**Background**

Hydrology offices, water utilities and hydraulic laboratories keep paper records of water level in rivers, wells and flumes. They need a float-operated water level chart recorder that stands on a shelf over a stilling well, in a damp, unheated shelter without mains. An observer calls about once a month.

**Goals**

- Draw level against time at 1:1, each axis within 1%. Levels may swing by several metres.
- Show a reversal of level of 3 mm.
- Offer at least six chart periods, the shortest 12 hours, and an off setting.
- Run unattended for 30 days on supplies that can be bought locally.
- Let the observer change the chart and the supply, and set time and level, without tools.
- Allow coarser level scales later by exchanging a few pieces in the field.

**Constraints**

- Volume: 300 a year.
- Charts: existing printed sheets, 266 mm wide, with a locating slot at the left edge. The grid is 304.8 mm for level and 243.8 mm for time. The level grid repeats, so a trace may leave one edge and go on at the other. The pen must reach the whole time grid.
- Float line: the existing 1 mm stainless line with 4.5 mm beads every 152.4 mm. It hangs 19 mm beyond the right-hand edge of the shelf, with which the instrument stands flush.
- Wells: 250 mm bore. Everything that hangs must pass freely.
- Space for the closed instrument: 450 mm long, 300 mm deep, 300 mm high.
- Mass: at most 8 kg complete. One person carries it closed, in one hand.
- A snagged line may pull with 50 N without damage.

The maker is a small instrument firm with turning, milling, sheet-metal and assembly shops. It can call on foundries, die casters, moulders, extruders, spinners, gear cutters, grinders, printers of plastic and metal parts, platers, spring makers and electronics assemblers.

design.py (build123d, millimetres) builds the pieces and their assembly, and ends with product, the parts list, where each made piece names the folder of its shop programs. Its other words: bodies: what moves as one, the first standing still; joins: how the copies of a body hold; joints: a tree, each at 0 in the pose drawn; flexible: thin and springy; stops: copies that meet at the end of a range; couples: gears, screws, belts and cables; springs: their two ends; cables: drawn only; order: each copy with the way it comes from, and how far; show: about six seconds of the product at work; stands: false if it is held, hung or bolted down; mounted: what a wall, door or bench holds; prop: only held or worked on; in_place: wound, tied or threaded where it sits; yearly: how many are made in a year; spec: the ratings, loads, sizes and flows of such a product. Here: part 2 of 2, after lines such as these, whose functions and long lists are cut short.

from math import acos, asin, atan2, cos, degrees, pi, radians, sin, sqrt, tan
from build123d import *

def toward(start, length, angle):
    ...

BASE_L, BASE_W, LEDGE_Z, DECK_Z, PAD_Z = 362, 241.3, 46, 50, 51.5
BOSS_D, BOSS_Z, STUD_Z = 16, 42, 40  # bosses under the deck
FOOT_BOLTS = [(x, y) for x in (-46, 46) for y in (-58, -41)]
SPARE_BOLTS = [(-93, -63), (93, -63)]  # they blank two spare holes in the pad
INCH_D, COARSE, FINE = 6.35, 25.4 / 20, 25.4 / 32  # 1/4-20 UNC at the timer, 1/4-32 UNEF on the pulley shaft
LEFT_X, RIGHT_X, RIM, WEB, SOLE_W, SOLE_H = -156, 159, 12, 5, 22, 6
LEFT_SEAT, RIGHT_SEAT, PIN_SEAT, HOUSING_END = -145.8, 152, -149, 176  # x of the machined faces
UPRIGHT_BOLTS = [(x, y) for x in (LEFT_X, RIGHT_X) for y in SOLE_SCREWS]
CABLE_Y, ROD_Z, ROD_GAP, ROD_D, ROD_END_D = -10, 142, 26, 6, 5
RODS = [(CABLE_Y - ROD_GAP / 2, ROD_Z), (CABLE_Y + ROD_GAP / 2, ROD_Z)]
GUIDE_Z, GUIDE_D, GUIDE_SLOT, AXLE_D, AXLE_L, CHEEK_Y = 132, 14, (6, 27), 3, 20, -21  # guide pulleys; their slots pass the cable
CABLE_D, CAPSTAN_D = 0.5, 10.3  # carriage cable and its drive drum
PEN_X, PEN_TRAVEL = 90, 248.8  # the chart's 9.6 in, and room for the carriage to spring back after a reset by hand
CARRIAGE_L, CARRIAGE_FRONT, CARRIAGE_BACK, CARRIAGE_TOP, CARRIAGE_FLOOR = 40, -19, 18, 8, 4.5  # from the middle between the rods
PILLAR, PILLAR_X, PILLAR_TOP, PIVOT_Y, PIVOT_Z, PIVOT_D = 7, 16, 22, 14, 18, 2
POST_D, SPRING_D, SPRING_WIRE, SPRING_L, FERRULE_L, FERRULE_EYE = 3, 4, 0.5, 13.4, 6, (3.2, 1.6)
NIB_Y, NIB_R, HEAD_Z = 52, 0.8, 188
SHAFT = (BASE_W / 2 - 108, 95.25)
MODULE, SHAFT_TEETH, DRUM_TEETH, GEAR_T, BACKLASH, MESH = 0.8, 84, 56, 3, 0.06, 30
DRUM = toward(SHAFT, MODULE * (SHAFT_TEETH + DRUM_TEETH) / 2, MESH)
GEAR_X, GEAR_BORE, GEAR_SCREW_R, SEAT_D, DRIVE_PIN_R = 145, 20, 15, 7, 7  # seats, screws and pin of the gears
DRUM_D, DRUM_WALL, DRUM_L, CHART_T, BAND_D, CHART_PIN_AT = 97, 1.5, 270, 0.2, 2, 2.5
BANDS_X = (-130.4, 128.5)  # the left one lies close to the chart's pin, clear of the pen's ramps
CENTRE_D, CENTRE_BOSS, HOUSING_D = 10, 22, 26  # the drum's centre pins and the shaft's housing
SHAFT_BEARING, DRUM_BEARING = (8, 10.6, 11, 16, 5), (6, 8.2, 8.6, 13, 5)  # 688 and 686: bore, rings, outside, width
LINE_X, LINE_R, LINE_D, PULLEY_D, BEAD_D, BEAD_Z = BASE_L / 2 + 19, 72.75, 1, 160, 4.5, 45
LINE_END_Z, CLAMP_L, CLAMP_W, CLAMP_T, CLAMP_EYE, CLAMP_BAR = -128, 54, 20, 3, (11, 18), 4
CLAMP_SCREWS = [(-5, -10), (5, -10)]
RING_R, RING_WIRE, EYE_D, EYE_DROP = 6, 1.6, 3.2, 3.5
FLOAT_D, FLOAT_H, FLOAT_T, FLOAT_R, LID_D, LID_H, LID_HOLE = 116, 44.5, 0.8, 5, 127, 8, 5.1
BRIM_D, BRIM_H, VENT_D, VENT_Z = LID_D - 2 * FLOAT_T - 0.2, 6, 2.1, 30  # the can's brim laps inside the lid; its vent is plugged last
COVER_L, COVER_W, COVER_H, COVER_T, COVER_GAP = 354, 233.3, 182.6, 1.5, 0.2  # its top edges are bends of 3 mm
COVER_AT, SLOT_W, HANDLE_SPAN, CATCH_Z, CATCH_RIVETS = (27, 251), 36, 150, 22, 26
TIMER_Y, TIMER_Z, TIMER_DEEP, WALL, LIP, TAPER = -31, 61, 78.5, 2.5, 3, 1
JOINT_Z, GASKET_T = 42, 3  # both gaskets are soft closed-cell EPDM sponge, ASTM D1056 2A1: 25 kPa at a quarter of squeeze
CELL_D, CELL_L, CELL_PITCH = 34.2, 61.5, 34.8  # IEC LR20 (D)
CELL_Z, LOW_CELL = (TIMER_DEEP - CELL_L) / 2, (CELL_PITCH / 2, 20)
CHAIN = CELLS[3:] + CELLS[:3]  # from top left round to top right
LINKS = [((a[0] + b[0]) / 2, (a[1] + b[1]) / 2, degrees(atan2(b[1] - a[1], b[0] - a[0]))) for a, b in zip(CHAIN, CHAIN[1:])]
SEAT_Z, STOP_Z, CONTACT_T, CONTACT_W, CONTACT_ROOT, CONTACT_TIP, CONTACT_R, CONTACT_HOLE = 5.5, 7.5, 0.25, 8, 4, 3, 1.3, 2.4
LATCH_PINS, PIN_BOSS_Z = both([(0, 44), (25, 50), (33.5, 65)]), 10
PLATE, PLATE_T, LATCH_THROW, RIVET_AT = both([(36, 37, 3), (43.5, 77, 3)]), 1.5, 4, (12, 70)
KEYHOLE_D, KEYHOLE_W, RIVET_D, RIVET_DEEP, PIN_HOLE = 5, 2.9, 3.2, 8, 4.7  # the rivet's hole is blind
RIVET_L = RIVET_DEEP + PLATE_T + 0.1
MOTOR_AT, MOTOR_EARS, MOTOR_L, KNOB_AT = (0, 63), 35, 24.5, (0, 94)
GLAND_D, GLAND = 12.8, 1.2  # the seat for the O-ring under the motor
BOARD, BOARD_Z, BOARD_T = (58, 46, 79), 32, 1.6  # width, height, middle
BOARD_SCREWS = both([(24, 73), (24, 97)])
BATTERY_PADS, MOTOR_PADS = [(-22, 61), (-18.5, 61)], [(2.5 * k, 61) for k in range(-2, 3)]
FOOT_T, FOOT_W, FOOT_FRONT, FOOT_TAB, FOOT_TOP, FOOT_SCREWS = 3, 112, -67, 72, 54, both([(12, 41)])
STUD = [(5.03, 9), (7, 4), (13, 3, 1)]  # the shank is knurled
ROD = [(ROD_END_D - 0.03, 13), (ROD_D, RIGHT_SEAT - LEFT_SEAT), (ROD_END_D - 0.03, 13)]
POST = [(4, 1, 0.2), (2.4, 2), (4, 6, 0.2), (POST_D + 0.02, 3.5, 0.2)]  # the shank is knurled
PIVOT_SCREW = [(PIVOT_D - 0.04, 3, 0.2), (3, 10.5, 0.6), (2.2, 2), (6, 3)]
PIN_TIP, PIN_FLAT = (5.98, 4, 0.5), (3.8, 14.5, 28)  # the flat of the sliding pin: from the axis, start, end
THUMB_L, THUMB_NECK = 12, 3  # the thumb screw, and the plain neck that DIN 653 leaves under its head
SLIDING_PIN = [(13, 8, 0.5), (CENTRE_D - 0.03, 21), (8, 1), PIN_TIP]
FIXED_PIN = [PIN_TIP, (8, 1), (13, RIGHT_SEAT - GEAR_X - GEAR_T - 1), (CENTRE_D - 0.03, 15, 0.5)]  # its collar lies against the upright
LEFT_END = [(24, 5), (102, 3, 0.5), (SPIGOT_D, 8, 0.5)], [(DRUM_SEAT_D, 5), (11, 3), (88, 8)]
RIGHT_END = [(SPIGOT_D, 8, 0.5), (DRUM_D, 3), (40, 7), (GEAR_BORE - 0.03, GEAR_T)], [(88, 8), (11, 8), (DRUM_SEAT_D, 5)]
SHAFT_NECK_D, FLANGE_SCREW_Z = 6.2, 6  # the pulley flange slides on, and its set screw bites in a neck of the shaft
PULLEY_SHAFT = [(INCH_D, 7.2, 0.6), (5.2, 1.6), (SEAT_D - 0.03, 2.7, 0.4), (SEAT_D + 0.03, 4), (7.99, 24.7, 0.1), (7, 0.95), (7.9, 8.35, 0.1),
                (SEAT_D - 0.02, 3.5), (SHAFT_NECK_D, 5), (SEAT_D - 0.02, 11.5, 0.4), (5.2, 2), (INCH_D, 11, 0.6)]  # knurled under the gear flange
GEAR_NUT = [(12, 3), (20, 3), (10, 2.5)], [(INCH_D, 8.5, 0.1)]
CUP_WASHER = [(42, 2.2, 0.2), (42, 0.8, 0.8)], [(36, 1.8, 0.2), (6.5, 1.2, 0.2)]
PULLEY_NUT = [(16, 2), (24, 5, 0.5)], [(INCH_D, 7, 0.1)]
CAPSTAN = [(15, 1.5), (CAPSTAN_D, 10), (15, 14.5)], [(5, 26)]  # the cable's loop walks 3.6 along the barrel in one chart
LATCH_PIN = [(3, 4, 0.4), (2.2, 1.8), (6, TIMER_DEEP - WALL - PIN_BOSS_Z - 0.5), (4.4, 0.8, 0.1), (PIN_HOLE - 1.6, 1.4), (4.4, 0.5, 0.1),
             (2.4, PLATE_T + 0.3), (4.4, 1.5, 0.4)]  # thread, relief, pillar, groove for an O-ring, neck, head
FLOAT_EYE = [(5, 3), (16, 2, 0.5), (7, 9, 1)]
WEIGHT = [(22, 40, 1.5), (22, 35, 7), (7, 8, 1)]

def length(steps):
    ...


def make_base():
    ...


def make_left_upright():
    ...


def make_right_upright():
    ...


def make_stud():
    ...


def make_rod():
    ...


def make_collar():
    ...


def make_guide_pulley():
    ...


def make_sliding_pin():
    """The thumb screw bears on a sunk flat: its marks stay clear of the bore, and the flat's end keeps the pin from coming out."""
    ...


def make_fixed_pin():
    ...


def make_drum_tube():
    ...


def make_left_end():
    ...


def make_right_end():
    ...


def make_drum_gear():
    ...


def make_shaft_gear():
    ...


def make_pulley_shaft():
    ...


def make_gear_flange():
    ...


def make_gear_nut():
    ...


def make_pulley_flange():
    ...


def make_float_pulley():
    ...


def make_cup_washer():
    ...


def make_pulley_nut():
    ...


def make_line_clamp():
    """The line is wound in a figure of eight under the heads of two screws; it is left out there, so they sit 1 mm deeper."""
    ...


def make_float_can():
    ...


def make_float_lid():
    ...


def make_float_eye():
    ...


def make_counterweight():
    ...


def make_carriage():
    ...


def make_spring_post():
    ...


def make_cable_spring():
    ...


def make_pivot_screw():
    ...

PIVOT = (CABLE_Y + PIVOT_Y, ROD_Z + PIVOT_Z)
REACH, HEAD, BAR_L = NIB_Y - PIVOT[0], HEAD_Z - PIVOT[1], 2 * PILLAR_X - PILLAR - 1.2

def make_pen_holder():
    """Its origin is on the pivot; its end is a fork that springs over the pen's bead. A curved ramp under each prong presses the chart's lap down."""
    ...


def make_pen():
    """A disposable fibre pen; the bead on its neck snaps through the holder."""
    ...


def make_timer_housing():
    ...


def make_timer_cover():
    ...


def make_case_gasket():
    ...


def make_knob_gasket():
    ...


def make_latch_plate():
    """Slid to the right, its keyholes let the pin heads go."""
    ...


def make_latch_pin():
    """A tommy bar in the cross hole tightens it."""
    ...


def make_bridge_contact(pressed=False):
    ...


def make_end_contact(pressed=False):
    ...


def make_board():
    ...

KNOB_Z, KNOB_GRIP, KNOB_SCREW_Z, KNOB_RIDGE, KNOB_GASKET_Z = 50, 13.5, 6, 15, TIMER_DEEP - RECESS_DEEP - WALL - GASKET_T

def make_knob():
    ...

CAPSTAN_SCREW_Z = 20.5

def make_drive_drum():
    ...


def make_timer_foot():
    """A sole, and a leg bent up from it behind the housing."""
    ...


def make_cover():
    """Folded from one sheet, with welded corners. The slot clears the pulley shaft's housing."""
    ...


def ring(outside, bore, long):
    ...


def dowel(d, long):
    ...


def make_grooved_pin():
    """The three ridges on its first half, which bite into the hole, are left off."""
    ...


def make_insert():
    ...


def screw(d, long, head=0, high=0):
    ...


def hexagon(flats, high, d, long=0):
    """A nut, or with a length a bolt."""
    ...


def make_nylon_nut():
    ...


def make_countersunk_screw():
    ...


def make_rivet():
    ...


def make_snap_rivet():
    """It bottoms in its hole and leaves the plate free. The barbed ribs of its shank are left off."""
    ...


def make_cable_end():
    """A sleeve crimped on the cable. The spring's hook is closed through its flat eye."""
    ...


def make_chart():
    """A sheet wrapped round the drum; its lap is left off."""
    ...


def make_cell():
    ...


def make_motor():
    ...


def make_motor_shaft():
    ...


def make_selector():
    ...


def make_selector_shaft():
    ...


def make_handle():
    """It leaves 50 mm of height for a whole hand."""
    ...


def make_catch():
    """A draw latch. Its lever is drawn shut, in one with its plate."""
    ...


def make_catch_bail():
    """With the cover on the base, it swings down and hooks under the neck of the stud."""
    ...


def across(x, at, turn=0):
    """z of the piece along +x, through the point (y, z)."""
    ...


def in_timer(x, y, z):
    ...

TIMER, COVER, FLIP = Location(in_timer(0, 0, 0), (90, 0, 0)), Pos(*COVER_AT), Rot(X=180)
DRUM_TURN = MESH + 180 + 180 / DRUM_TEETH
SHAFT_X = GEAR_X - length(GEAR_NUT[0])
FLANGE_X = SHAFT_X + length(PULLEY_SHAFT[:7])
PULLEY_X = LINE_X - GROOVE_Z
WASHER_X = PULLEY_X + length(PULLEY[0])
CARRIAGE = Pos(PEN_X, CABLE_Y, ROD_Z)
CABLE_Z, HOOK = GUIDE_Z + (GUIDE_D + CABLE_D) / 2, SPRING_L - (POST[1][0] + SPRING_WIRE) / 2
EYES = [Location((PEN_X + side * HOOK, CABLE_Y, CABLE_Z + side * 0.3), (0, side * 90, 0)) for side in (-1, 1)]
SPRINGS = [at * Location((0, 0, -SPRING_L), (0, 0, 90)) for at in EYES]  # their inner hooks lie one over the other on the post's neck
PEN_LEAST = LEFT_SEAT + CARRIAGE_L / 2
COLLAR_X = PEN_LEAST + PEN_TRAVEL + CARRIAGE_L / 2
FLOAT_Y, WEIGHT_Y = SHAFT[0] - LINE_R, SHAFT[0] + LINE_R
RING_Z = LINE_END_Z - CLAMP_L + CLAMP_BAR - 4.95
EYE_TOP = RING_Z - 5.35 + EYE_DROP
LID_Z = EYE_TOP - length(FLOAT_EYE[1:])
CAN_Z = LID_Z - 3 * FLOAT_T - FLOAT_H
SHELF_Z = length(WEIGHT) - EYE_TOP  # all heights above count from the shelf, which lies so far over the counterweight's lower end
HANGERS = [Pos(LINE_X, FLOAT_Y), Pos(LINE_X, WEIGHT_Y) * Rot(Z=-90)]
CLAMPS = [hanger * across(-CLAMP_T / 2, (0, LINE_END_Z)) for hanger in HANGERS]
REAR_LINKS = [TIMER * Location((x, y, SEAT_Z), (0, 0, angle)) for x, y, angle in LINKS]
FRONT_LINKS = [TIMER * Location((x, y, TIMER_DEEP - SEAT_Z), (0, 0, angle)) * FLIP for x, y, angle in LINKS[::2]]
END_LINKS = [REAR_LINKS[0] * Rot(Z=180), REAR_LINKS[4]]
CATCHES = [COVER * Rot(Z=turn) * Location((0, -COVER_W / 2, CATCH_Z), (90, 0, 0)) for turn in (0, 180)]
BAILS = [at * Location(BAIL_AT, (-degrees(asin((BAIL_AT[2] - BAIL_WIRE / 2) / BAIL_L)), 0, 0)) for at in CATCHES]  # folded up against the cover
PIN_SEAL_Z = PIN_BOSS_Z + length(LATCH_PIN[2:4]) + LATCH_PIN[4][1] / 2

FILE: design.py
CAPSTAN_Z = TIMER_Y - CABLE_Y - length(CAPSTAN[0][:1]) - CAPSTAN[0][1][1] / 2

if __name__ == "__main__":
    stud, rod, guide, pivot, spring, clamp = make_stud(), make_rod(), make_guide_pulley(), make_pivot_screw(), make_cable_spring(), make_line_clamp()
    cell, pin, bridge, end, catch, rivet = make_cell(), make_latch_pin(), make_bridge_contact(True), make_end_contact(True), make_catch(), make_rivet()

    shaft_rings, drum_rings = ([ring(b[1], b[0], b[4]), ring(b[3], b[2], b[4])] for b in (SHAFT_BEARING, DRUM_BEARING))
    shaft_seats = [across(x, SHAFT) for x in (RIGHT_SEAT, HOUSING_END - SHAFT_BEARING[4])]
    drum_seats = [across(x, DRUM) for x in (-DRUM_L / 2 - length(LEFT_END[0][:2]), GEAR_X + GEAR_T - DRUM_BEARING[4])]
    assembly = Compound(children=[
        Location() * make_base(),  # Base-1
        *[Rot(Z=turn) * Location((0, STUD[0][1] - BASE_W / 2, STUD_Z), (90, 0, 0)) * stud for turn in (0, 180)],  # Stud
        *[Pos(x, y, PAD_Z) * hexagon(11.1, 4, INCH_D, 9.5) for x, y in SPARE_BOLTS],  # Blanking bolt
        *[Pos(x, y, PAD_Z + FOOT_T) * hexagon(11.1, 4, INCH_D, 12.7) for x, y in FOOT_BOLTS],  # Foot bolt
        across(LEFT_X, (0, 0)) * make_left_upright(),  # Left upright-1
        across(RIGHT_X, (0, 0)) * make_right_upright(),  # Right upright-1
        *[Pos(x, y, BOSS_Z) * FLIP * screw(5, 20, 8.5, 5) for x, y in UPRIGHT_BOLTS],  # Upright screw
        *[across(LEFT_SEAT - ROD[0][1], at) * rod for at in RODS],  # Rod
        across(COLLAR_X, RODS[0], -90) * make_collar(),  # Collar-1
        Pos(COLLAR_X + 3, RODS[0][0], ROD_Z - ROD_D / 2 - 4) * FLIP * screw(3, 4),  # Set screw-1
        *[Location((x, CABLE_Y + 2.5, GUIDE_Z), (90, 0, 0)) * guide for x in (LEFT_X, RIGHT_X)],  # Guide pulley
        *[Location((x, CHEEK_Y, GUIDE_Z), (-90, 0, 0)) * dowel(AXLE_D, AXLE_L) for x in (LEFT_X, RIGHT_X)],  # Axle
        drum_seats[0] * Pos(Z=PIN_TIP[1] - length(SLIDING_PIN)) * make_sliding_pin(),  # Sliding pin-1
        across(RIGHT_SEAT - length(FIXED_PIN[:3]), DRUM) * make_fixed_pin(),  # Fixed pin-1
        Location((LEFT_X, DRUM[0] + PIN_FLAT[0] + THUMB_L, DRUM[1]), (-90, 0, 0)) * screw(4, THUMB_L, 16, 3.5),  # Thumb screw-1
        Location((RIGHT_X, DRUM[0] + CENTRE_D / 2 + 6, DRUM[1]), (-90, 0, 0)) * screw(4, 6),  # Pin screw-1
        across(-DRUM_L / 2, DRUM) * make_drum_tube(),  # Drum tube-1
        drum_seats[0] * make_left_end(),  # Left drum end-1
        across(DRUM_L / 2 - RIGHT_END[0][0][1], DRUM, DRUM_TURN) * make_right_end(),  # Right drum end-1
        *[seat * drum_rings[0] for seat in drum_seats],  # Drum bearing inner
        *[seat * drum_rings[1] for seat in drum_seats],  # Drum bearing outer
        across(GEAR_X, DRUM, DRUM_TURN) * make_drum_gear(),  # Drum gear-1
        *[across(GEAR_X + GEAR_T, DRUM, DRUM_TURN) * Pos(x, 0) * make_countersunk_screw() for x in (-GEAR_SCREW_R, GEAR_SCREW_R)],  # Gear screw

        across(-DRUM_L / 2, DRUM) * make_chart(),  # Chart-1
        across(CHART_PIN_AT - DRUM_L / 2, DRUM) * Location((DRUM_D / 2 - 4.5, 0, 0), (0, 90, 0)) * make_grooved_pin(),  # Dowel-1
        *[across(x, DRUM) * Torus((DRUM_D + BAND_D + CHART_T) / 2, BAND_D / 2) for x in BANDS_X],  # Chart band
        across(SHAFT_X, SHAFT) * make_pulley_shaft(),  # Pulley shaft-1
        *[seat * shaft_rings[0] for seat in shaft_seats],  # Shaft bearing inner
        *[seat * shaft_rings[1] for seat in shaft_seats],  # Shaft bearing outer
        across(SHAFT_X, SHAFT) * make_gear_nut(),  # Gear nut-1
        across(GEAR_X, SHAFT, MESH) * make_shaft_gear(),  # Shaft gear-1
        across(GEAR_X + GEAR_T, SHAFT, MESH) * make_gear_flange(),  # Gear flange-1
        across(GEAR_X + 6.5, SHAFT, MESH) * Pos(DRIVE_PIN_R, 0) * FLIP * make_grooved_pin(),  # Dowel-2
        across(SHAFT_X + length(PULLEY_SHAFT[:5]) - 0.5, SHAFT) * ring(10, 8.1, 0.5),  # Shim-1
        across(SHAFT_X + length(PULLEY_SHAFT[:5]), SHAFT) * ring(14, 7, 0.9),  # Retaining ring-1
        across(FLANGE_X, SHAFT) * make_pulley_flange(),  # Pulley flange-1
        across(FLANGE_X + FLANGE_SCREW_Z, SHAFT) * Location((SHAFT_NECK_D / 2 + 4, 0, 0), (0, 90, 0)) * screw(3, 4),  # Set screw-3
        across(PULLEY_X, SHAFT) * make_float_pulley(),  # Float pulley-1
        across(WASHER_X, SHAFT) * make_cup_washer(),  # Cup washer-1
        across(WASHER_X + length(CUP_WASHER[0]), SHAFT) * make_pulley_nut(),  # Pulley nut-1
        *[at * clamp for at in CLAMPS],  # Line clamp
        *[at * Pos(x, y, CLAMP_T) * screw(3, 4, 5.6, 2.4) for at in CLAMPS for x, y in CLAMP_SCREWS],  # Line screw
        *[hanger * Location((0, 0, RING_Z), (90, 0, 0)) * Torus(RING_R, RING_WIRE / 2) for hanger in HANGERS],  # Ring

        HANGERS[0] * Pos(Z=EYE_TOP - length(FLOAT_EYE)) * make_float_eye(),  # Float eye-1
        HANGERS[0] * Pos(Z=LID_Z) * FLIP * make_float_lid(),  # Float lid-1
        HANGERS[0] * Pos(Z=CAN_Z) * make_float_can(),  # Float can-1
        HANGERS[0] * Location((0, FLOAT_D / 2, CAN_Z + VENT_Z), (-90, 0, 0)) * screw(2, 3, 4.5, 0.8),  # Vent plug-1
        HANGERS[1] * Pos(Z=EYE_TOP - length(WEIGHT)) * make_counterweight(),  # Counterweight-1
        CARRIAGE * make_carriage(),  # Carriage-1
        CARRIAGE * Pos(Z=CARRIAGE_TOP - length(POST)) * make_spring_post(),  # Spring post-1
        *[at * spring for at in SPRINGS],  # Cable spring
        *[at * make_cable_end() for at in EYES],  # Cable end
        *[Location((PEN_X + side * (BAR_L / 2 - 2.8), *PIVOT), (0, side * 90, 0)) * pivot for side in (-1, 1)],  # Pivot screw
        *[Location((PEN_X + side * (PILLAR_X + PILLAR / 2), *PIVOT), (0, side * 90, 0)) * hexagon(5.5, 2.4, 3) for side in (-1, 1)],  # Lock nut
        Pos(PEN_X, *PIVOT) * make_pen_holder(),  # Pen holder-1
        Pos(PEN_X, NIB_Y, HEAD_Z) * make_pen(),  # Pen-1
        Pos(Z=PAD_Z) * make_timer_foot(),  # Timer foot-1
        TIMER * make_timer_housing(),  # Timer housing-1
        *[TIMER * Pos(x, y, -FOOT_T) * FLIP * screw(3.5, 13, 6.6, 2.9) for x, y in FOOT_SCREWS],  # Foot screw
        *[TIMER * Pos(x, y, PIN_BOSS_Z) * make_insert() for x, y in LATCH_PINS],  # Insert
        *[TIMER * Pos(x, y, PIN_BOSS_Z - length(LATCH_PIN[:2])) * pin for x, y in LATCH_PINS],  # Latch pin
        *[TIMER * Pos(x, y, PIN_SEAL_Z) * Torus(2, 0.5) for x, y in LATCH_PINS],  # Pin seal
        TIMER * Pos(*MOTOR_AT, WALL - GLAND / 2) * Torus(5.25, 0.75),  # Motor seal-1
        TIMER * Pos(*MOTOR_AT, WALL) * make_motor(),  # Motor-1
        TIMER * Pos(*MOTOR_AT, WALL) * make_motor_shaft(),  # Motor shaft-1
        *[TIMER * Pos(x, MOTOR_AT[1]) * FLIP * ring(7.5, 3.05, 1) for x in (-MOTOR_EARS / 2, MOTOR_EARS / 2)],  # Sealing washer
        *[TIMER * Pos(x, MOTOR_AT[1], -1) * FLIP * screw(3, 8, 5.6, 2.4) for x in (-MOTOR_EARS / 2, MOTOR_EARS / 2)],  # Motor screw
        TIMER * Pos(*MOTOR_AT, CAPSTAN_Z) * make_drive_drum(),  # Drive drum-1
        TIMER * Pos(*MOTOR_AT) * Location((2 + 4, 0, CAPSTAN_Z + CAPSTAN_SCREW_Z), (0, 90, 0)) * screw(3, 4),  # Set screw-2
        *[at * bridge for at in REAR_LINKS[1::2] + FRONT_LINKS],  # Bridge contact
        *[at * end for at in END_LINKS],  # End contact
        *[at * Pos(Z=CONTACT_T) * screw(2.2, 4.5, 4.2, 1.8) for at in REAR_LINKS[1::2] + END_LINKS + FRONT_LINKS],  # Contact screw
        *[TIMER * (Pos(x, y, CELL_Z + CELL_L) * FLIP if k % 2 else Pos(x, y, CELL_Z)) * cell for k, (x, y) in enumerate(CHAIN)],  # Cell
        TIMER * Pos(Z=BOARD_Z) * make_board(),  # Board-1
        *[TIMER * Pos(x, y, BOARD_Z + BOARD_T) * screw(2.9, 9.5, 5.5, 2.4) for x, y in BOARD_SCREWS],  # Board screw
        TIMER * Pos(*KNOB_AT, BOARD_Z + BOARD_T) * make_selector(),  # Selector-1
        TIMER * Pos(*KNOB_AT, BOARD_Z + BOARD_T) * make_selector_shaft(),  # Selector shaft-1
        TIMER * Pos(*KNOB_AT, KNOB_Z) * make_knob(),  # Knob-1
        TIMER * Pos(*KNOB_AT, KNOB_Z) * Location((8.6, 0, KNOB_SCREW_Z), (0, 90, 0)) * make_insert(),  # Insert-6
        TIMER * Pos(*KNOB_AT, KNOB_Z) * Location((1.5 + 6, 0, KNOB_SCREW_Z), (0, 90, 0)) * screw(3, 6),  # Knob screw-1
        TIMER * Pos(*KNOB_AT, KNOB_GASKET_Z) * make_knob_gasket(),  # Knob gasket-1
        TIMER * Pos(Z=JOINT_Z) * make_case_gasket(),  # Case gasket-1
        TIMER * make_timer_cover(),  # Timer cover-1
        TIMER * Pos(Z=TIMER_DEEP) * make_latch_plate(),  # Latch plate-1
        TIMER * Pos(*RIVET_AT, TIMER_DEEP - RIVET_DEEP + RIVET_L) * make_snap_rivet(),  # Snap rivet-1
        COVER * make_cover(),  # Cover-1
        COVER * Pos(Z=COVER_H) * make_handle(),  # Handle-1
        *[COVER * Pos(x, 0, COVER_H + 2.5) * screw(4, 10, 8, 3.1) for x in (-HANDLE_SPAN / 2, HANDLE_SPAN / 2)],  # Handle screw
        *[COVER * Pos(x, 0, COVER_H - COVER_T) * FLIP * make_nylon_nut() for x in (-HANDLE_SPAN / 2, HANDLE_SPAN / 2)],  # Handle nut
        *[at * catch for at in CATCHES],  # Catch
        *[at * make_catch_bail() for at in BAILS],  # Catch bail
        *[at * Pos(x, 0, 1.5) * rivet for at in CATCHES for x in (-CATCH_RIVETS / 2, CATCH_RIVETS / 2)],  # Rivet
    ])
    assembly.move(Pos(Z=SHELF_Z))


def made(name, material, finish, **more):
    return {name: {"folder": name.lower().replace(" ", "_"), "material": material, "finish": finish, **more}}


def thread(male, d, pitch, start, end):
    """A thread between two points, or between two places on the piece's z axis."""
    start, end = (p if isinstance(p, tuple) else (0, 0, p) for p in (start, end))
    return {"male": male, "d": d, "pitch": pitch, "from": start, "to": end}


def copies(name, *numbers):
    return [f"{name}-{n}" for n in numbers or (1,)]


def put(names, way, travel):
    return {"put": names if isinstance(names, list) else [names], "from": way, "travel": travel}


def point(x, y, z):
    return (x, y, z + SHELF_Z)


def joint(kind, name, on, at, axis, **more):
    return {"name": name, "type": kind, "on": on, "moves": name, "at": point(*at), "axis": axis, **more}


def cable(d, finish, *through):
    return {"d": d, "finish": finish, "through": [(body, point(*at), way) for body, at, way in through]}


UP, DOWN, LEFT, RIGHT, FRONT, BACK = (0, 0, 1), (0, 0, -1), (-1, 0, 0), (1, 0, 0), (0, -1, 0), (0, 1, 0)
CAST, BAR, BRASS, STEEL, GREY, WIRE = "aluminium A356", "aluminium 6061-T6", "brass C360", "stainless steel 303", "#8d949a paint", "stainless steel"
SPRING, DRAW_LATCH = "stainless spring steel 301", "sprung draw latch, 8 mm take-up, 250 N, 26 mm centres"
FEED = radians(CAPSTAN_D + CABLE_D) / 2  # mm of pen a degree: 6000 steps a turn, one a second, cross the chart in 12 hours
RISE, STROKE = radians(LINE_R), (PEN_LEAST - PEN_X, PEN_LEAST + PEN_TRAVEL - PEN_X)
LEVELS = (-170, 170)  # mm of water, over a turn of the drum; nothing stops pulley or drum, and a well takes a line of metres
MOTOR_Z, GUIDE_R, LOOP_R = TIMER_Z + MOTOR_AT[1], (GUIDE_D + CABLE_D) / 2, (CAPSTAN_D + CABLE_D) / 2


def wrap(x, z, r, angles, slip=0):
    """Points of the carriage cable, clockwise round a wheel as seen from the front."""
    return [("frame", (x + r * sin(radians(a)), CABLE_Y + slip * (a - 360) / 180, z + r * cos(radians(a))), (cos(radians(a)), 0, -sin(radians(a)))) for a in angles]


def lead(finish, *points):
    return cable(1, finish, *[("frame", in_timer(*at), (way[0], -way[2], way[1])) for at, way in points])


def battery_lead(side, pad, finish):
    """From an end contact's tag, between two latch pins, to the terminal block."""
    x, y, _ = LINKS[4]
    return lead(finish, ((side * (x - 1.5), y - 6, SEAT_Z + CONTACT_T + 0.4), (-side, 0.2, 0)), ((side * 35, 54, 6.5), (-side, 0.3, 0.3)),
                ((side * 29, 57.5, 13), (-side, -0.5, 1)), ((side * 19, 53, 28), (0, -0.3, 1)), *[((0, 50, 50), LEFT)] * (side > 0),
                ((pad[0], 53.5, 37), (0, 1, 0)), ((pad[0], pad[1] - 2, 36), (0, 1, 0)))


product = {
    "name": "Float-operated water level chart recorder",
    "yearly": 300,
    "pieces": {
        **made("Base", CAST, GREY),
        **made("Left upright", CAST, GREY),
        **made("Right upright", CAST, GREY),
        **made("Stud", STEEL, "stainless steel"),
        **made("Rod", STEEL, "stainless steel"),
        **made("Collar", BRASS, "nickel"),
        **made("Guide pulley", "acetal (POM)", "white plastic"),
        **made("Sliding pin", STEEL, "stainless steel"),
        **made("Fixed pin", STEEL, "stainless steel"),
        **made("Drum tube", "aluminium 6063-T6", "aluminium"),
        **made("Left drum end", BAR, "aluminium"),
        **made("Right drum end", BAR, "aluminium"),
        **made("Drum gear", BRASS, "brass"),
        **made("Shaft gear", BRASS, "brass"),
        **made("Pulley shaft", STEEL, "stainless steel", threads=[thread(True, INCH_D, FINE, 0, PULLEY_SHAFT[0][1]),
                                                                  thread(True, INCH_D, FINE, length(PULLEY_SHAFT[:-1]), length(PULLEY_SHAFT))]),
        **made("Gear nut", BRASS, "nickel", threads=[thread(False, INCH_D, FINE, 0, length(GEAR_NUT[0]))]),
        **made("Gear flange", BRASS, "nickel"),
        **made("Pulley flange", BRASS, "nickel"),
        **made("Float pulley", BAR, "aluminium"),
        **made("Cup washer", STEEL, "stainless steel"),
        **made("Pulley nut", BRASS, "nickel", threads=[thread(False, INCH_D, FINE, 0, length(PULLEY_NUT[0]))]),
        **made("Line clamp", "stainless steel 304", "stainless steel"),
        **made("Float eye", BRASS, "brass"),
        **made("Float lid", "copper", "copper"),
        **made("Float can", "copper", "copper"),
        **made("Counterweight", STEEL, "stainless steel"),
        **made("Carriage", BAR, "aluminium", threads=[thread(False, 3, 0.5, (x - PILLAR / 2, PIVOT_Y, PIVOT_Z), (x + PILLAR / 2, PIVOT_Y, PIVOT_Z)) for x in (-PILLAR_X, PILLAR_X)]),
        **made("Spring post", BRASS, "brass"),
        **made("Cable spring", "stainless steel 304", "stainless steel"),
        **made("Pivot screw", BRASS, "brass", threads=[thread(True, 3, 0.5, PIVOT_SCREW[0][1], length(PIVOT_SCREW[:2]))]),
        **made("Pen holder", "PA12", "black plastic"),
        **made("Timer foot", "stainless steel 304", "stainless steel"),
        **made("Timer housing", "ABS", "#c9ccc8 plastic"),
        **made("Timer cover", "ABS", "#c9ccc8 plastic"),
        **made("Latch pin", BRASS, "nickel", threads=[thread(True, 3, 0.5, 0, LATCH_PIN[0][1])]),
        **made("Latch plate", "stainless steel 304", "stainless steel"),
        **made("Drive drum", BRASS, "brass"),
        **made("Bridge contact", SPRING, "nickel", flexible=True),
        **made("End contact", SPRING, "nickel", flexible=True),
        **made("Board", "FR4", "green"),
        **made("Knob", "PA12", "black plastic"),
        **made("Knob gasket", "foam", "black foam"),
        **made("Case gasket", "foam", "black foam"),
        **made("Cover", "aluminium 5052-H32", GREY),
        **{name: {"bought": size, "material": "stainless steel 304", "finish": "stainless steel"} for name, size in {
            "Upright screw": "ISO4762 M5x20", "Set screw": "ISO4026 M3x4", "Pin screw": "ISO4026 M4x6", "Knob screw": "ISO4026 M3x6", "Axle": "ISO2338 3x20",
            "Dowel": "half-grooved pin DIN 1472 2x6", "Shim": "shim ring 8 x 10 x 0.5", "Gear screw": "ISO10642 M3x8", "Line screw": "ISO7045 M3x4", "Lock nut": "ISO4032 M3",
            "Foot screw": "TAPPING 3.5x13", "Motor screw": "ISO7045 M3x8", "Contact screw": "TAPPING 2.2x4.5", "Board screw": "TAPPING 2.9x9.5",
            "Handle screw": "ISO7045 M4x10", "Handle nut": "ISO10511 M4", "Cable end": "crimp eye for 0.5 mm wire rope, hole 1.6",
            "Sealing washer": "bonded sealing washer M3 with EPDM lip",
            "Handle": "bow handle, 150 mm centres, 50 mm clear height", "Catch": DRAW_LATCH, "Catch bail": DRAW_LATCH}.items()},
        **{f"{where} bearing {which}": {"bought": size, "material": "stainless steel 420", "finish": "stainless steel"}
           for where, size in (("Drum", "BEARING 686"), ("Shaft", "BEARING 688")) for which in ("inner", "outer")},
        "Ring": {"bought": "split ring 12 x 1.6, 250 N", "material": SPRING, "finish": "stainless steel"},  # its two turns are drawn as one
        "Vent plug": {"bought": "flat-head copper rivet 2 x 3", "material": "copper", "finish": "copper"},
        "Retaining ring": {"bought": "DIN6799 7", "material": SPRING, "finish": "stainless steel"},
        "Insert": {"bought": "INSERT M3x6"},
        "Pin seal": {"bought": "ORING 3x1", "material": "rubber EPDM"},
        "Motor seal": {"bought": "ORING 9x1.5", "material": "rubber EPDM"},
        "Rivet": {"bought": "RIVET 3x3", "material": "aluminium", "finish": "aluminium"},
        **{name: {"bought": f"hexagon bolt 1/4-20 x {inch} in", "material": "stainless steel 304", "finish": "stainless steel", "threads": [thread(True, INCH_D, COARSE, 0, -long)]}
           for name, inch, long in (("Foot bolt", "1/2", 12.7), ("Blanking bolt", "3/8", 9.5))},
        "Thumb screw": {"bought": f"knurled thumb screw DIN 653 M4x{THUMB_L}", "material": "stainless steel 304", "finish": "stainless steel",
                        "threads": [thread(True, 4, 0.7, -THUMB_NECK, -THUMB_L)]},
        "Snap rivet": {"bought": "nylon push-in rivet with barbed shank, 3.2 x 9.6", "material": "PA6", "finish": "black plastic"},
        "Chart": {"bought": "paper chart, 12 x 9.6 in grid", "material": "paper", "finish": "white paper", "grams": 8, "prop": True, "flexible": True},

        "Chart band": {"bought": "stainless garter spring 2 x 95", "material": SPRING, "finish": "stainless steel", "grams": 3, "flexible": True},
        "Pen": {"bought": "disposable fibre-tip recorder pen", "material": "PP", "finish": "black plastic", "grams": 2},
        "Cell": {"bought": "alkaline cell LR20 (D) 1.5 V", "material": "steel", "finish": "dark grey paint", "grams": 140},
        "Motor": {"bought": "geared stepper motor 9 V 0.8 W, 6000 steps a turn, 100 mN m", "material": "steel", "finish": "zinc steel", "grams": 55,
                  "threads": [thread(False, 3, 0.5, (x, 0, 0), (x, 0, 3)) for x in (-MOTOR_EARS / 2, MOTOR_EARS / 2)]},
        "Motor shaft": {"bought": "geared stepper motor 9 V 0.8 W, 6000 steps a turn, 100 mN m", "material": "steel", "finish": "stainless steel"},
        "Selector": {"bought": "coded rotary switch, 8 detents of 20 mN m with off, 30 V 0.5 A", "material": "PBT-GF30", "finish": "black plastic", "grams": 5},
        "Selector shaft": {"bought": "coded rotary switch, 8 detents of 20 mN m with off, 30 V 0.5 A", "material": "brass", "finish": "nickel"},
    },
    "bodies": {
        "frame": ["Base-1"],
        "pulley": ["Pulley shaft-1", "Gear nut-1", "Shaft gear-1", "Gear flange-1", "Dowel-2", "Shim-1", "Retaining ring-1", "Pulley flange-1", "Float pulley-1",
                   "Set screw-3", "Cup washer-1", "Pulley nut-1", *copies("Shaft bearing inner", 1, 2)],
        "drum": ["Drum tube-1", "Left drum end-1", "Right drum end-1", "Drum gear-1", "Chart-1", "Dowel-1", *copies("Gear screw", 1, 2),
                 *copies("Chart band", 1, 2), *copies("Drum bearing outer", 1, 2)],
        "float": ["Line clamp-1", "Ring-1", "Float eye-1", "Float lid-1", "Float can-1", "Vent plug-1", *copies("Line screw", 1, 2)],
        "weight": ["Line clamp-2", "Ring-2", "Counterweight-1", *copies("Line screw", 3, 4)],
        "carriage": ["Carriage-1", "Spring post-1", *copies("Cable spring", 1, 2), *copies("Cable end", 1, 2), *copies("Pivot screw", 1, 2), *copies("Lock nut", 1, 2)],
        "pen": ["Pen holder-1", "Pen-1"],
        "motor": ["Motor shaft-1", "Drive drum-1", "Set screw-2"],
        "left guide": ["Guide pulley-1"],
        "right guide": ["Guide pulley-2"],
        "selector": ["Selector shaft-1", "Knob-1", "Insert-6", "Knob screw-1"],
        "latch": ["Latch plate-1"],
        "front bail": ["Catch bail-1"],
        "back bail": ["Catch bail-2"],
    },
    "joins": [
        *[(stud, "Base-1", "press") for stud in copies("Stud", 1, 2)],
        ("Axle-1", "Left upright-1", "press"), ("Axle-2", "Right upright-1", "press"),
        ("Left drum end-1", "Drum tube-1", "glue"), ("Right drum end-1", "Drum tube-1", "glue"), ("Dowel-1", "Left drum end-1", "press"),
        ("Drum bearing outer-1", "Left drum end-1", "press"), ("Drum bearing outer-2", "Right drum end-1", "press"),
        *[(band, "Chart-1", "clamp") for band in copies("Chart band", 1, 2)],  # garter springs, drawn as plain rings
        *[(ring_, "Right upright-1", "press") for ring_ in copies("Shaft bearing outer", 1, 2)],
        ("Gear flange-1", "Pulley shaft-1", "press"), ("Dowel-2", "Gear flange-1", "press"),
        ("Float lid-1", "Float can-1", "solder"), ("Float eye-1", "Float lid-1", "solder"), ("Vent plug-1", "Float can-1", "solder"),  # the plug goes in once the float is cold
        ("Ring-1", "Line clamp-1", "linked"), ("Ring-1", "Float eye-1", "linked"), ("Ring-2", "Line clamp-2", "linked"), ("Ring-2", "Counterweight-1", "linked"),
        *[(f"Cable spring-{n}", f"Cable end-{n}", "linked") for n in (1, 2)],
        ("Spring post-1", "Carriage-1", "press"), ("Pen-1", "Pen holder-1", "snap"),
        *[(insert, "Timer housing-1", "press") for insert in copies("Insert", 1, 2, 3, 4, 5)], ("Insert-6", "Knob-1", "press"),  # set in with heat
        ("Selector-1", "Board-1", "solder"), ("Case gasket-1", "Timer housing-1", "glue"), ("Knob gasket-1", "Timer cover-1", "glue"),
        ("Snap rivet-1", "Timer cover-1", "press"),
    ],

    "joints": [
        joint("hinge", "pulley", "frame", (LINE_X, *SHAFT), LEFT, range=[level / RISE for level in LEVELS], holds_by="load"),
        joint("hinge", "drum", "frame", (0, *DRUM), RIGHT),
        joint("cord", "float", "frame", (LINE_X, FLOAT_Y, SHAFT[1]), DOWN, range=[-LEVELS[1], -LEVELS[0]]),
        joint("cord", "weight", "frame", (LINE_X, WEIGHT_Y, SHAFT[1]), DOWN, range=LEVELS),
        # The motor turns on one way without end; its range is the carriage's
        joint("hinge", "motor", "frame", (0, TIMER_Y, MOTOR_Z), BACK, range=[mm / FEED for mm in STROKE]),
        joint("hinge", "left guide", "frame", (LEFT_X, CABLE_Y, GUIDE_Z), BACK),
        joint("hinge", "right guide", "frame", (RIGHT_X, CABLE_Y, GUIDE_Z), BACK),
        joint("slide", "carriage", "frame", (PEN_X, *RODS[0]), RIGHT, range=STROKE, lifts_off=True),
        joint("hinge", "pen", "carriage", (PEN_X, *PIVOT), RIGHT, range=[0, 90], holds_by="hand"),
        joint("hinge", "selector", "frame", in_timer(*KNOB_AT, KNOB_Z), BACK, holds_by=["Selector shaft-1", "Selector-1"]),
        joint("slide", "latch", "frame", in_timer(*RIVET_AT, TIMER_DEEP), RIGHT, range=[0, LATCH_THROW], holds_by=["Latch plate-1", "Timer cover-1"]),
        *[joint("hinge", name, "frame", tuple(at.position), way, slack=True) for name, at, way in zip(("front bail", "back bail"), BAILS, (RIGHT, LEFT))],
    ],
    "stops": [
        {"joint": "carriage", "at": STROKE[0], "between": ["Carriage-1", "Left upright-1"]},
        {"joint": "carriage", "at": STROKE[1], "between": ["Carriage-1", "Collar-1"]},
        {"joint": "pen", "at": 0, "between": ["Pen-1", "Chart-1"]},
        {"joint": "pen", "at": 90, "between": ["Pen holder-1", "Carriage-1"]},
        {"joint": "latch", "at": 0, "between": ["Latch plate-1", "Latch pin-1"]},
        {"joint": "latch", "at": LATCH_THROW, "between": ["Latch plate-1", "Snap rivet-1"]},
    ],
    "couples": [
        {"follows": "drum", "drive": "pulley", "ratio": SHAFT_TEETH / DRUM_TEETH, "between": ["Drum gear-1", "Shaft gear-1"]},
        {"follows": "float", "drive": "pulley", "ratio": -RISE, "drum": "Float pulley-1"},
        {"follows": "weight", "drive": "pulley", "ratio": RISE, "drum": "Float pulley-1"},
        {"follows": "carriage", "drive": "motor", "ratio": FEED, "cable": True},
    ],
    "springs": [{"copy": copy, "from": ["carriage", point(*post.position)], "to": ["carriage", point(*eye.position)]}
                for copy, post, eye in zip(copies("Cable spring", 1, 2), SPRINGS, EYES)],
    "cables": [
        # One float line: its two falls, the half turn over the pulley, and the bead nearest to it; the other beads are left off
        *[cable(LINE_D, WIRE, ("frame", (LINE_X, y, SHAFT[1]), DOWN), (body, (LINE_X, y, LINE_END_Z), DOWN)) for body, y in (("float", FLOAT_Y), ("weight", WEIGHT_Y))],
        cable(LINE_D, WIRE, *[("frame", (LINE_X, *toward(SHAFT, LINE_R, a)), (0, *toward((0, 0), 1, a + 90))) for a in range(0, 181, 30)]),
        cable(BEAD_D, WIRE, *[("float", (LINE_X, FLOAT_Y, BEAD_Z + way * BEAD_D / 2), DOWN) for way in (1, -1)]),
        # One carriage cable: from the carriage round the right guide pulley, once round the drive drum, round the left one and back.
        cable(CABLE_D, WIRE, ("carriage", (PEN_X + HOOK + FERRULE_L, CABLE_Y, CABLE_Z), RIGHT), *wrap(RIGHT_X, GUIDE_Z, GUIDE_R, (0, 60, 120, 178)),
              *wrap(0, MOTOR_Z, LOOP_R, (180, 240, 300, 360), 0.5), ("motor", (0, CABLE_Y, MOTOR_Z), DOWN)),
        cable(CABLE_D, WIRE, ("motor", (0, CABLE_Y, MOTOR_Z), UP), *wrap(0, MOTOR_Z, LOOP_R, (360, 420, 480, 540), 0.5),
              *wrap(LEFT_X, GUIDE_Z, GUIDE_R, (182, 240, 300, 360)), ("carriage", (PEN_X - HOOK - FERRULE_L, CABLE_Y, CABLE_Z), RIGHT)),
        battery_lead(-1, BATTERY_PADS[0], "black rubber"),
        battery_lead(1, BATTERY_PADS[1], "red rubber"),
        *[lead(f"{colour} rubber", ((x, 52, WALL + MOTOR_L), UP), ((x, 53, 41), UP), ((x, y, BOARD_Z + BOARD_T + 5), DOWN))
          for (x, y), colour in zip(MOTOR_PADS, ("blue", "white", "yellow", "orange", "red"))],
    ],
    "order": [
        put("Base-1", UP, 50), put("Stud-1", FRONT, 15), put("Stud-2", BACK, 15), put(copies("Blanking bolt", 1, 2), UP, 15),
        {"group": "left side", "steps": [put("Left upright-1", UP, 20), put("Guide pulley-1", LEFT, 20), put("Axle-1", FRONT, 25)]},
        put("@left side", UP, 20), put(copies("Upright screw", 1, 2), DOWN, 25), put(copies("Rod", 1, 2), RIGHT, 20),
        put("Collar-1", RIGHT, 30), put("Set screw-1", DOWN, 8),
        {"group": "right side", "steps": [
            put("Right upright-1", UP, 20), put("Guide pulley-2", RIGHT, 20), put("Axle-2", FRONT, 25),
            put(["Shaft bearing inner-1", "Shaft bearing outer-1"], LEFT, 10), put(["Shaft bearing inner-2", "Shaft bearing outer-2"], RIGHT, 10),
            {"group": "shaft", "steps": [put("Pulley shaft-1", UP, 20), put("Gear flange-1", LEFT, 18), put("Dowel-2", LEFT, 10)]},
            put("@shaft", LEFT, 70), put("Shim-1", RIGHT, 45), put("Retaining ring-1", BACK, 12), put("Pulley flange-1", RIGHT, 35),
            put("Set screw-3", BACK, 8), put("Shaft gear-1", LEFT, 15), put("Gear nut-1", LEFT, 10)]},
        put("@right side", RIGHT, 45), put(copies("Upright screw", 3, 4), DOWN, 25),
        {"group": "chart drum", "steps": [
            put("Drum tube-1", UP, 20), put("Left drum end-1", LEFT, 12), put("Right drum end-1", RIGHT, 12),
            put(["Drum bearing inner-1", "Drum bearing outer-1"], LEFT, 8), put(["Drum bearing inner-2", "Drum bearing outer-2"], RIGHT, 8),
            put("Drum gear-1", RIGHT, 6), put(copies("Gear screw", 1, 2), RIGHT, 12), put("Dowel-1", BACK, 10),
            {"put": ["Chart-1"], "in_place": "wound"}, put("Chart band-1", RIGHT, 285), put("Chart band-2", RIGHT, 30)]},
        put("Fixed pin-1", LEFT, 20), put("Pin screw-1", BACK, 10),
        {"put": ["@chart drum"], "path": [(-PIN_TIP[1] - 0.5, 0, 0), (0, *toward((0, 0), 110, MESH))]},
        put("Sliding pin-1", LEFT, 30), put("Thumb screw-1", BACK, 12),
        {"group": "timer", "steps": [
            put("Timer housing-1", UP, 20), put(copies("Insert", 1, 2, 3, 4, 5), FRONT, 40),
            put([*copies("Bridge contact", 1, 2), *copies("End contact", 1, 2)], FRONT, 40), put(copies("Contact screw", 1, 2, 3, 4), FRONT, 40),
            put("Motor seal-1", FRONT, 45), put(["Motor-1", "Motor shaft-1"], FRONT, 60),
            put(copies("Sealing washer", 1, 2), BACK, 5), put(copies("Motor screw", 1, 2), BACK, 10), put("Drive drum-1", BACK, 16), put("Set screw-2", RIGHT, 10),
            {"group": "circuit", "steps": [
                put("Board-1", UP, 20), put(["Selector-1", "Selector shaft-1"], FRONT, 10),
                {"group": "dial", "steps": [put("Knob-1", UP, 20), put("Insert-6", RIGHT, 8)]}, put("@dial", FRONT, 16), put("Knob screw-1", RIGHT, 10)]},
            put("@circuit", FRONT, 20), put(copies("Board screw", 1, 2, 3, 4), FRONT, 15), put(copies("Latch pin", 1, 2, 3, 4, 5), FRONT, 40),
            put(copies("Pin seal", 1, 2, 3, 4, 5), FRONT, 6), put("Case gasket-1", FRONT, 50), put("Timer foot-1", DOWN, 60), put(copies("Foot screw", 1, 2), BACK, 16)]},
        put("@timer", FRONT, 90),
        *[{"put": [bolt], "path": [(0, 0, 13.5), (30 if x > 0 else -30, 0, 0)]} for bolt, (x, _) in zip(copies("Foot bolt", 1, 2, 3, 4), FOOT_BOLTS)],
        put(copies("Cell", 1, 2, 3, 4, 5, 6), FRONT, 75),
        {"group": "front", "steps": [put("Timer cover-1", UP, 20), put(copies("Bridge contact", 3, 4, 5), BACK, 40), put(copies("Contact screw", 5, 6, 7), BACK, 40),
                                     put("Knob gasket-1", BACK, 30)]},
        put("@front", FRONT, 45), {"put": ["Latch plate-1"], "path": [(LATCH_THROW, 0, 0), (0, -10, 0)]}, put("Snap rivet-1", FRONT, 12),
        {"group": "pen carriage", "steps": [
            put("Carriage-1", UP, 20), put("Spring post-1", DOWN, 15), put("Pen holder-1", UP, 30), put("Pen-1", UP, 20),
            put("Lock nut-1", LEFT, 5), put("Lock nut-2", RIGHT, 5), put("Pivot screw-1", LEFT, 15), put("Pivot screw-2", RIGHT, 15),
            put("Cable spring-2", DOWN, 10), put("Cable spring-1", DOWN, 10), put("Cable end-1", LEFT, 6), put("Cable end-2", RIGHT, 6)]},
        put("@pen carriage", UP, 40),
        put("Float pulley-1", RIGHT, 25), put("Cup washer-1", RIGHT, 15), put("Pulley nut-1", RIGHT, 12),
        {"group": "float can", "steps": [put("Float lid-1", UP, 20), put("Float eye-1", UP, 10), put("Float can-1", DOWN, 15), put("Vent plug-1", BACK, 6)]},
        put(copies("Line clamp", 1, 2), RIGHT, 30), put(copies("Line screw", 1, 2), RIGHT, 8), put(copies("Line screw", 3, 4), FRONT, 8),
        put("@float can", DOWN, 20), put("Counterweight-1", DOWN, 20), {"put": copies("Ring", 1, 2), "in_place": "opened"},
        {"group": "hood", "steps": [
            put("Cover-1", UP, 20), put("Handle-1", UP, 10), put(copies("Handle screw", 1, 2), UP, 12), put(copies("Handle nut", 1, 2), DOWN, 8),
            put(["Catch-1", "Catch bail-1"], FRONT, 10), put(["Catch-2", "Catch bail-2"], BACK, 10),
            put(copies("Rivet", 1, 2), FRONT, 8), put(copies("Rivet", 3, 4), BACK, 8)]},
        put("@hood", UP, 50),
    ],
    "show": [
        {"move": {"pen": 45, "selector": 45}, "seconds": 0.5},
        {"move": {"motor": STROKE[0] / FEED}, "seconds": 1},
        {"move": {"pen": 0}, "seconds": 0.4},
        {"move": {"motor": -140 / FEED, "pulley": -100}, "seconds": 1.4, "steady": True},
        {"move": {"motor": -50 / FEED, "pulley": 35}, "seconds": 1.7, "steady": True},
        {"move": {"motor": 0, "pulley": 0}, "seconds": 1, "steady": True},
    ],
    "stands": False,  # the recorder is on a shelf over the well; float and weight hang below it
    "mounted": ["Base-1", "Cover-1"],
    "spec": {"volts": 9, "watts": 0.8, "work": [{"drive": "motor", "by": "motor", "out": "carriage", "travel": PEN_TRAVEL, "newtons": 2, "rated": 100}],
             "loads": [{"on": "Handle-1", "newtons": 65, "way": UP}, {"on": "Timer cover-1", "newtons": 100, "way": BACK},
                       {"on": "Catch-1", "newtons": 65, "way": DOWN}, {"on": "Stud-1", "newtons": 65, "way": UP}]},  # carried by its handle, on one catch
}
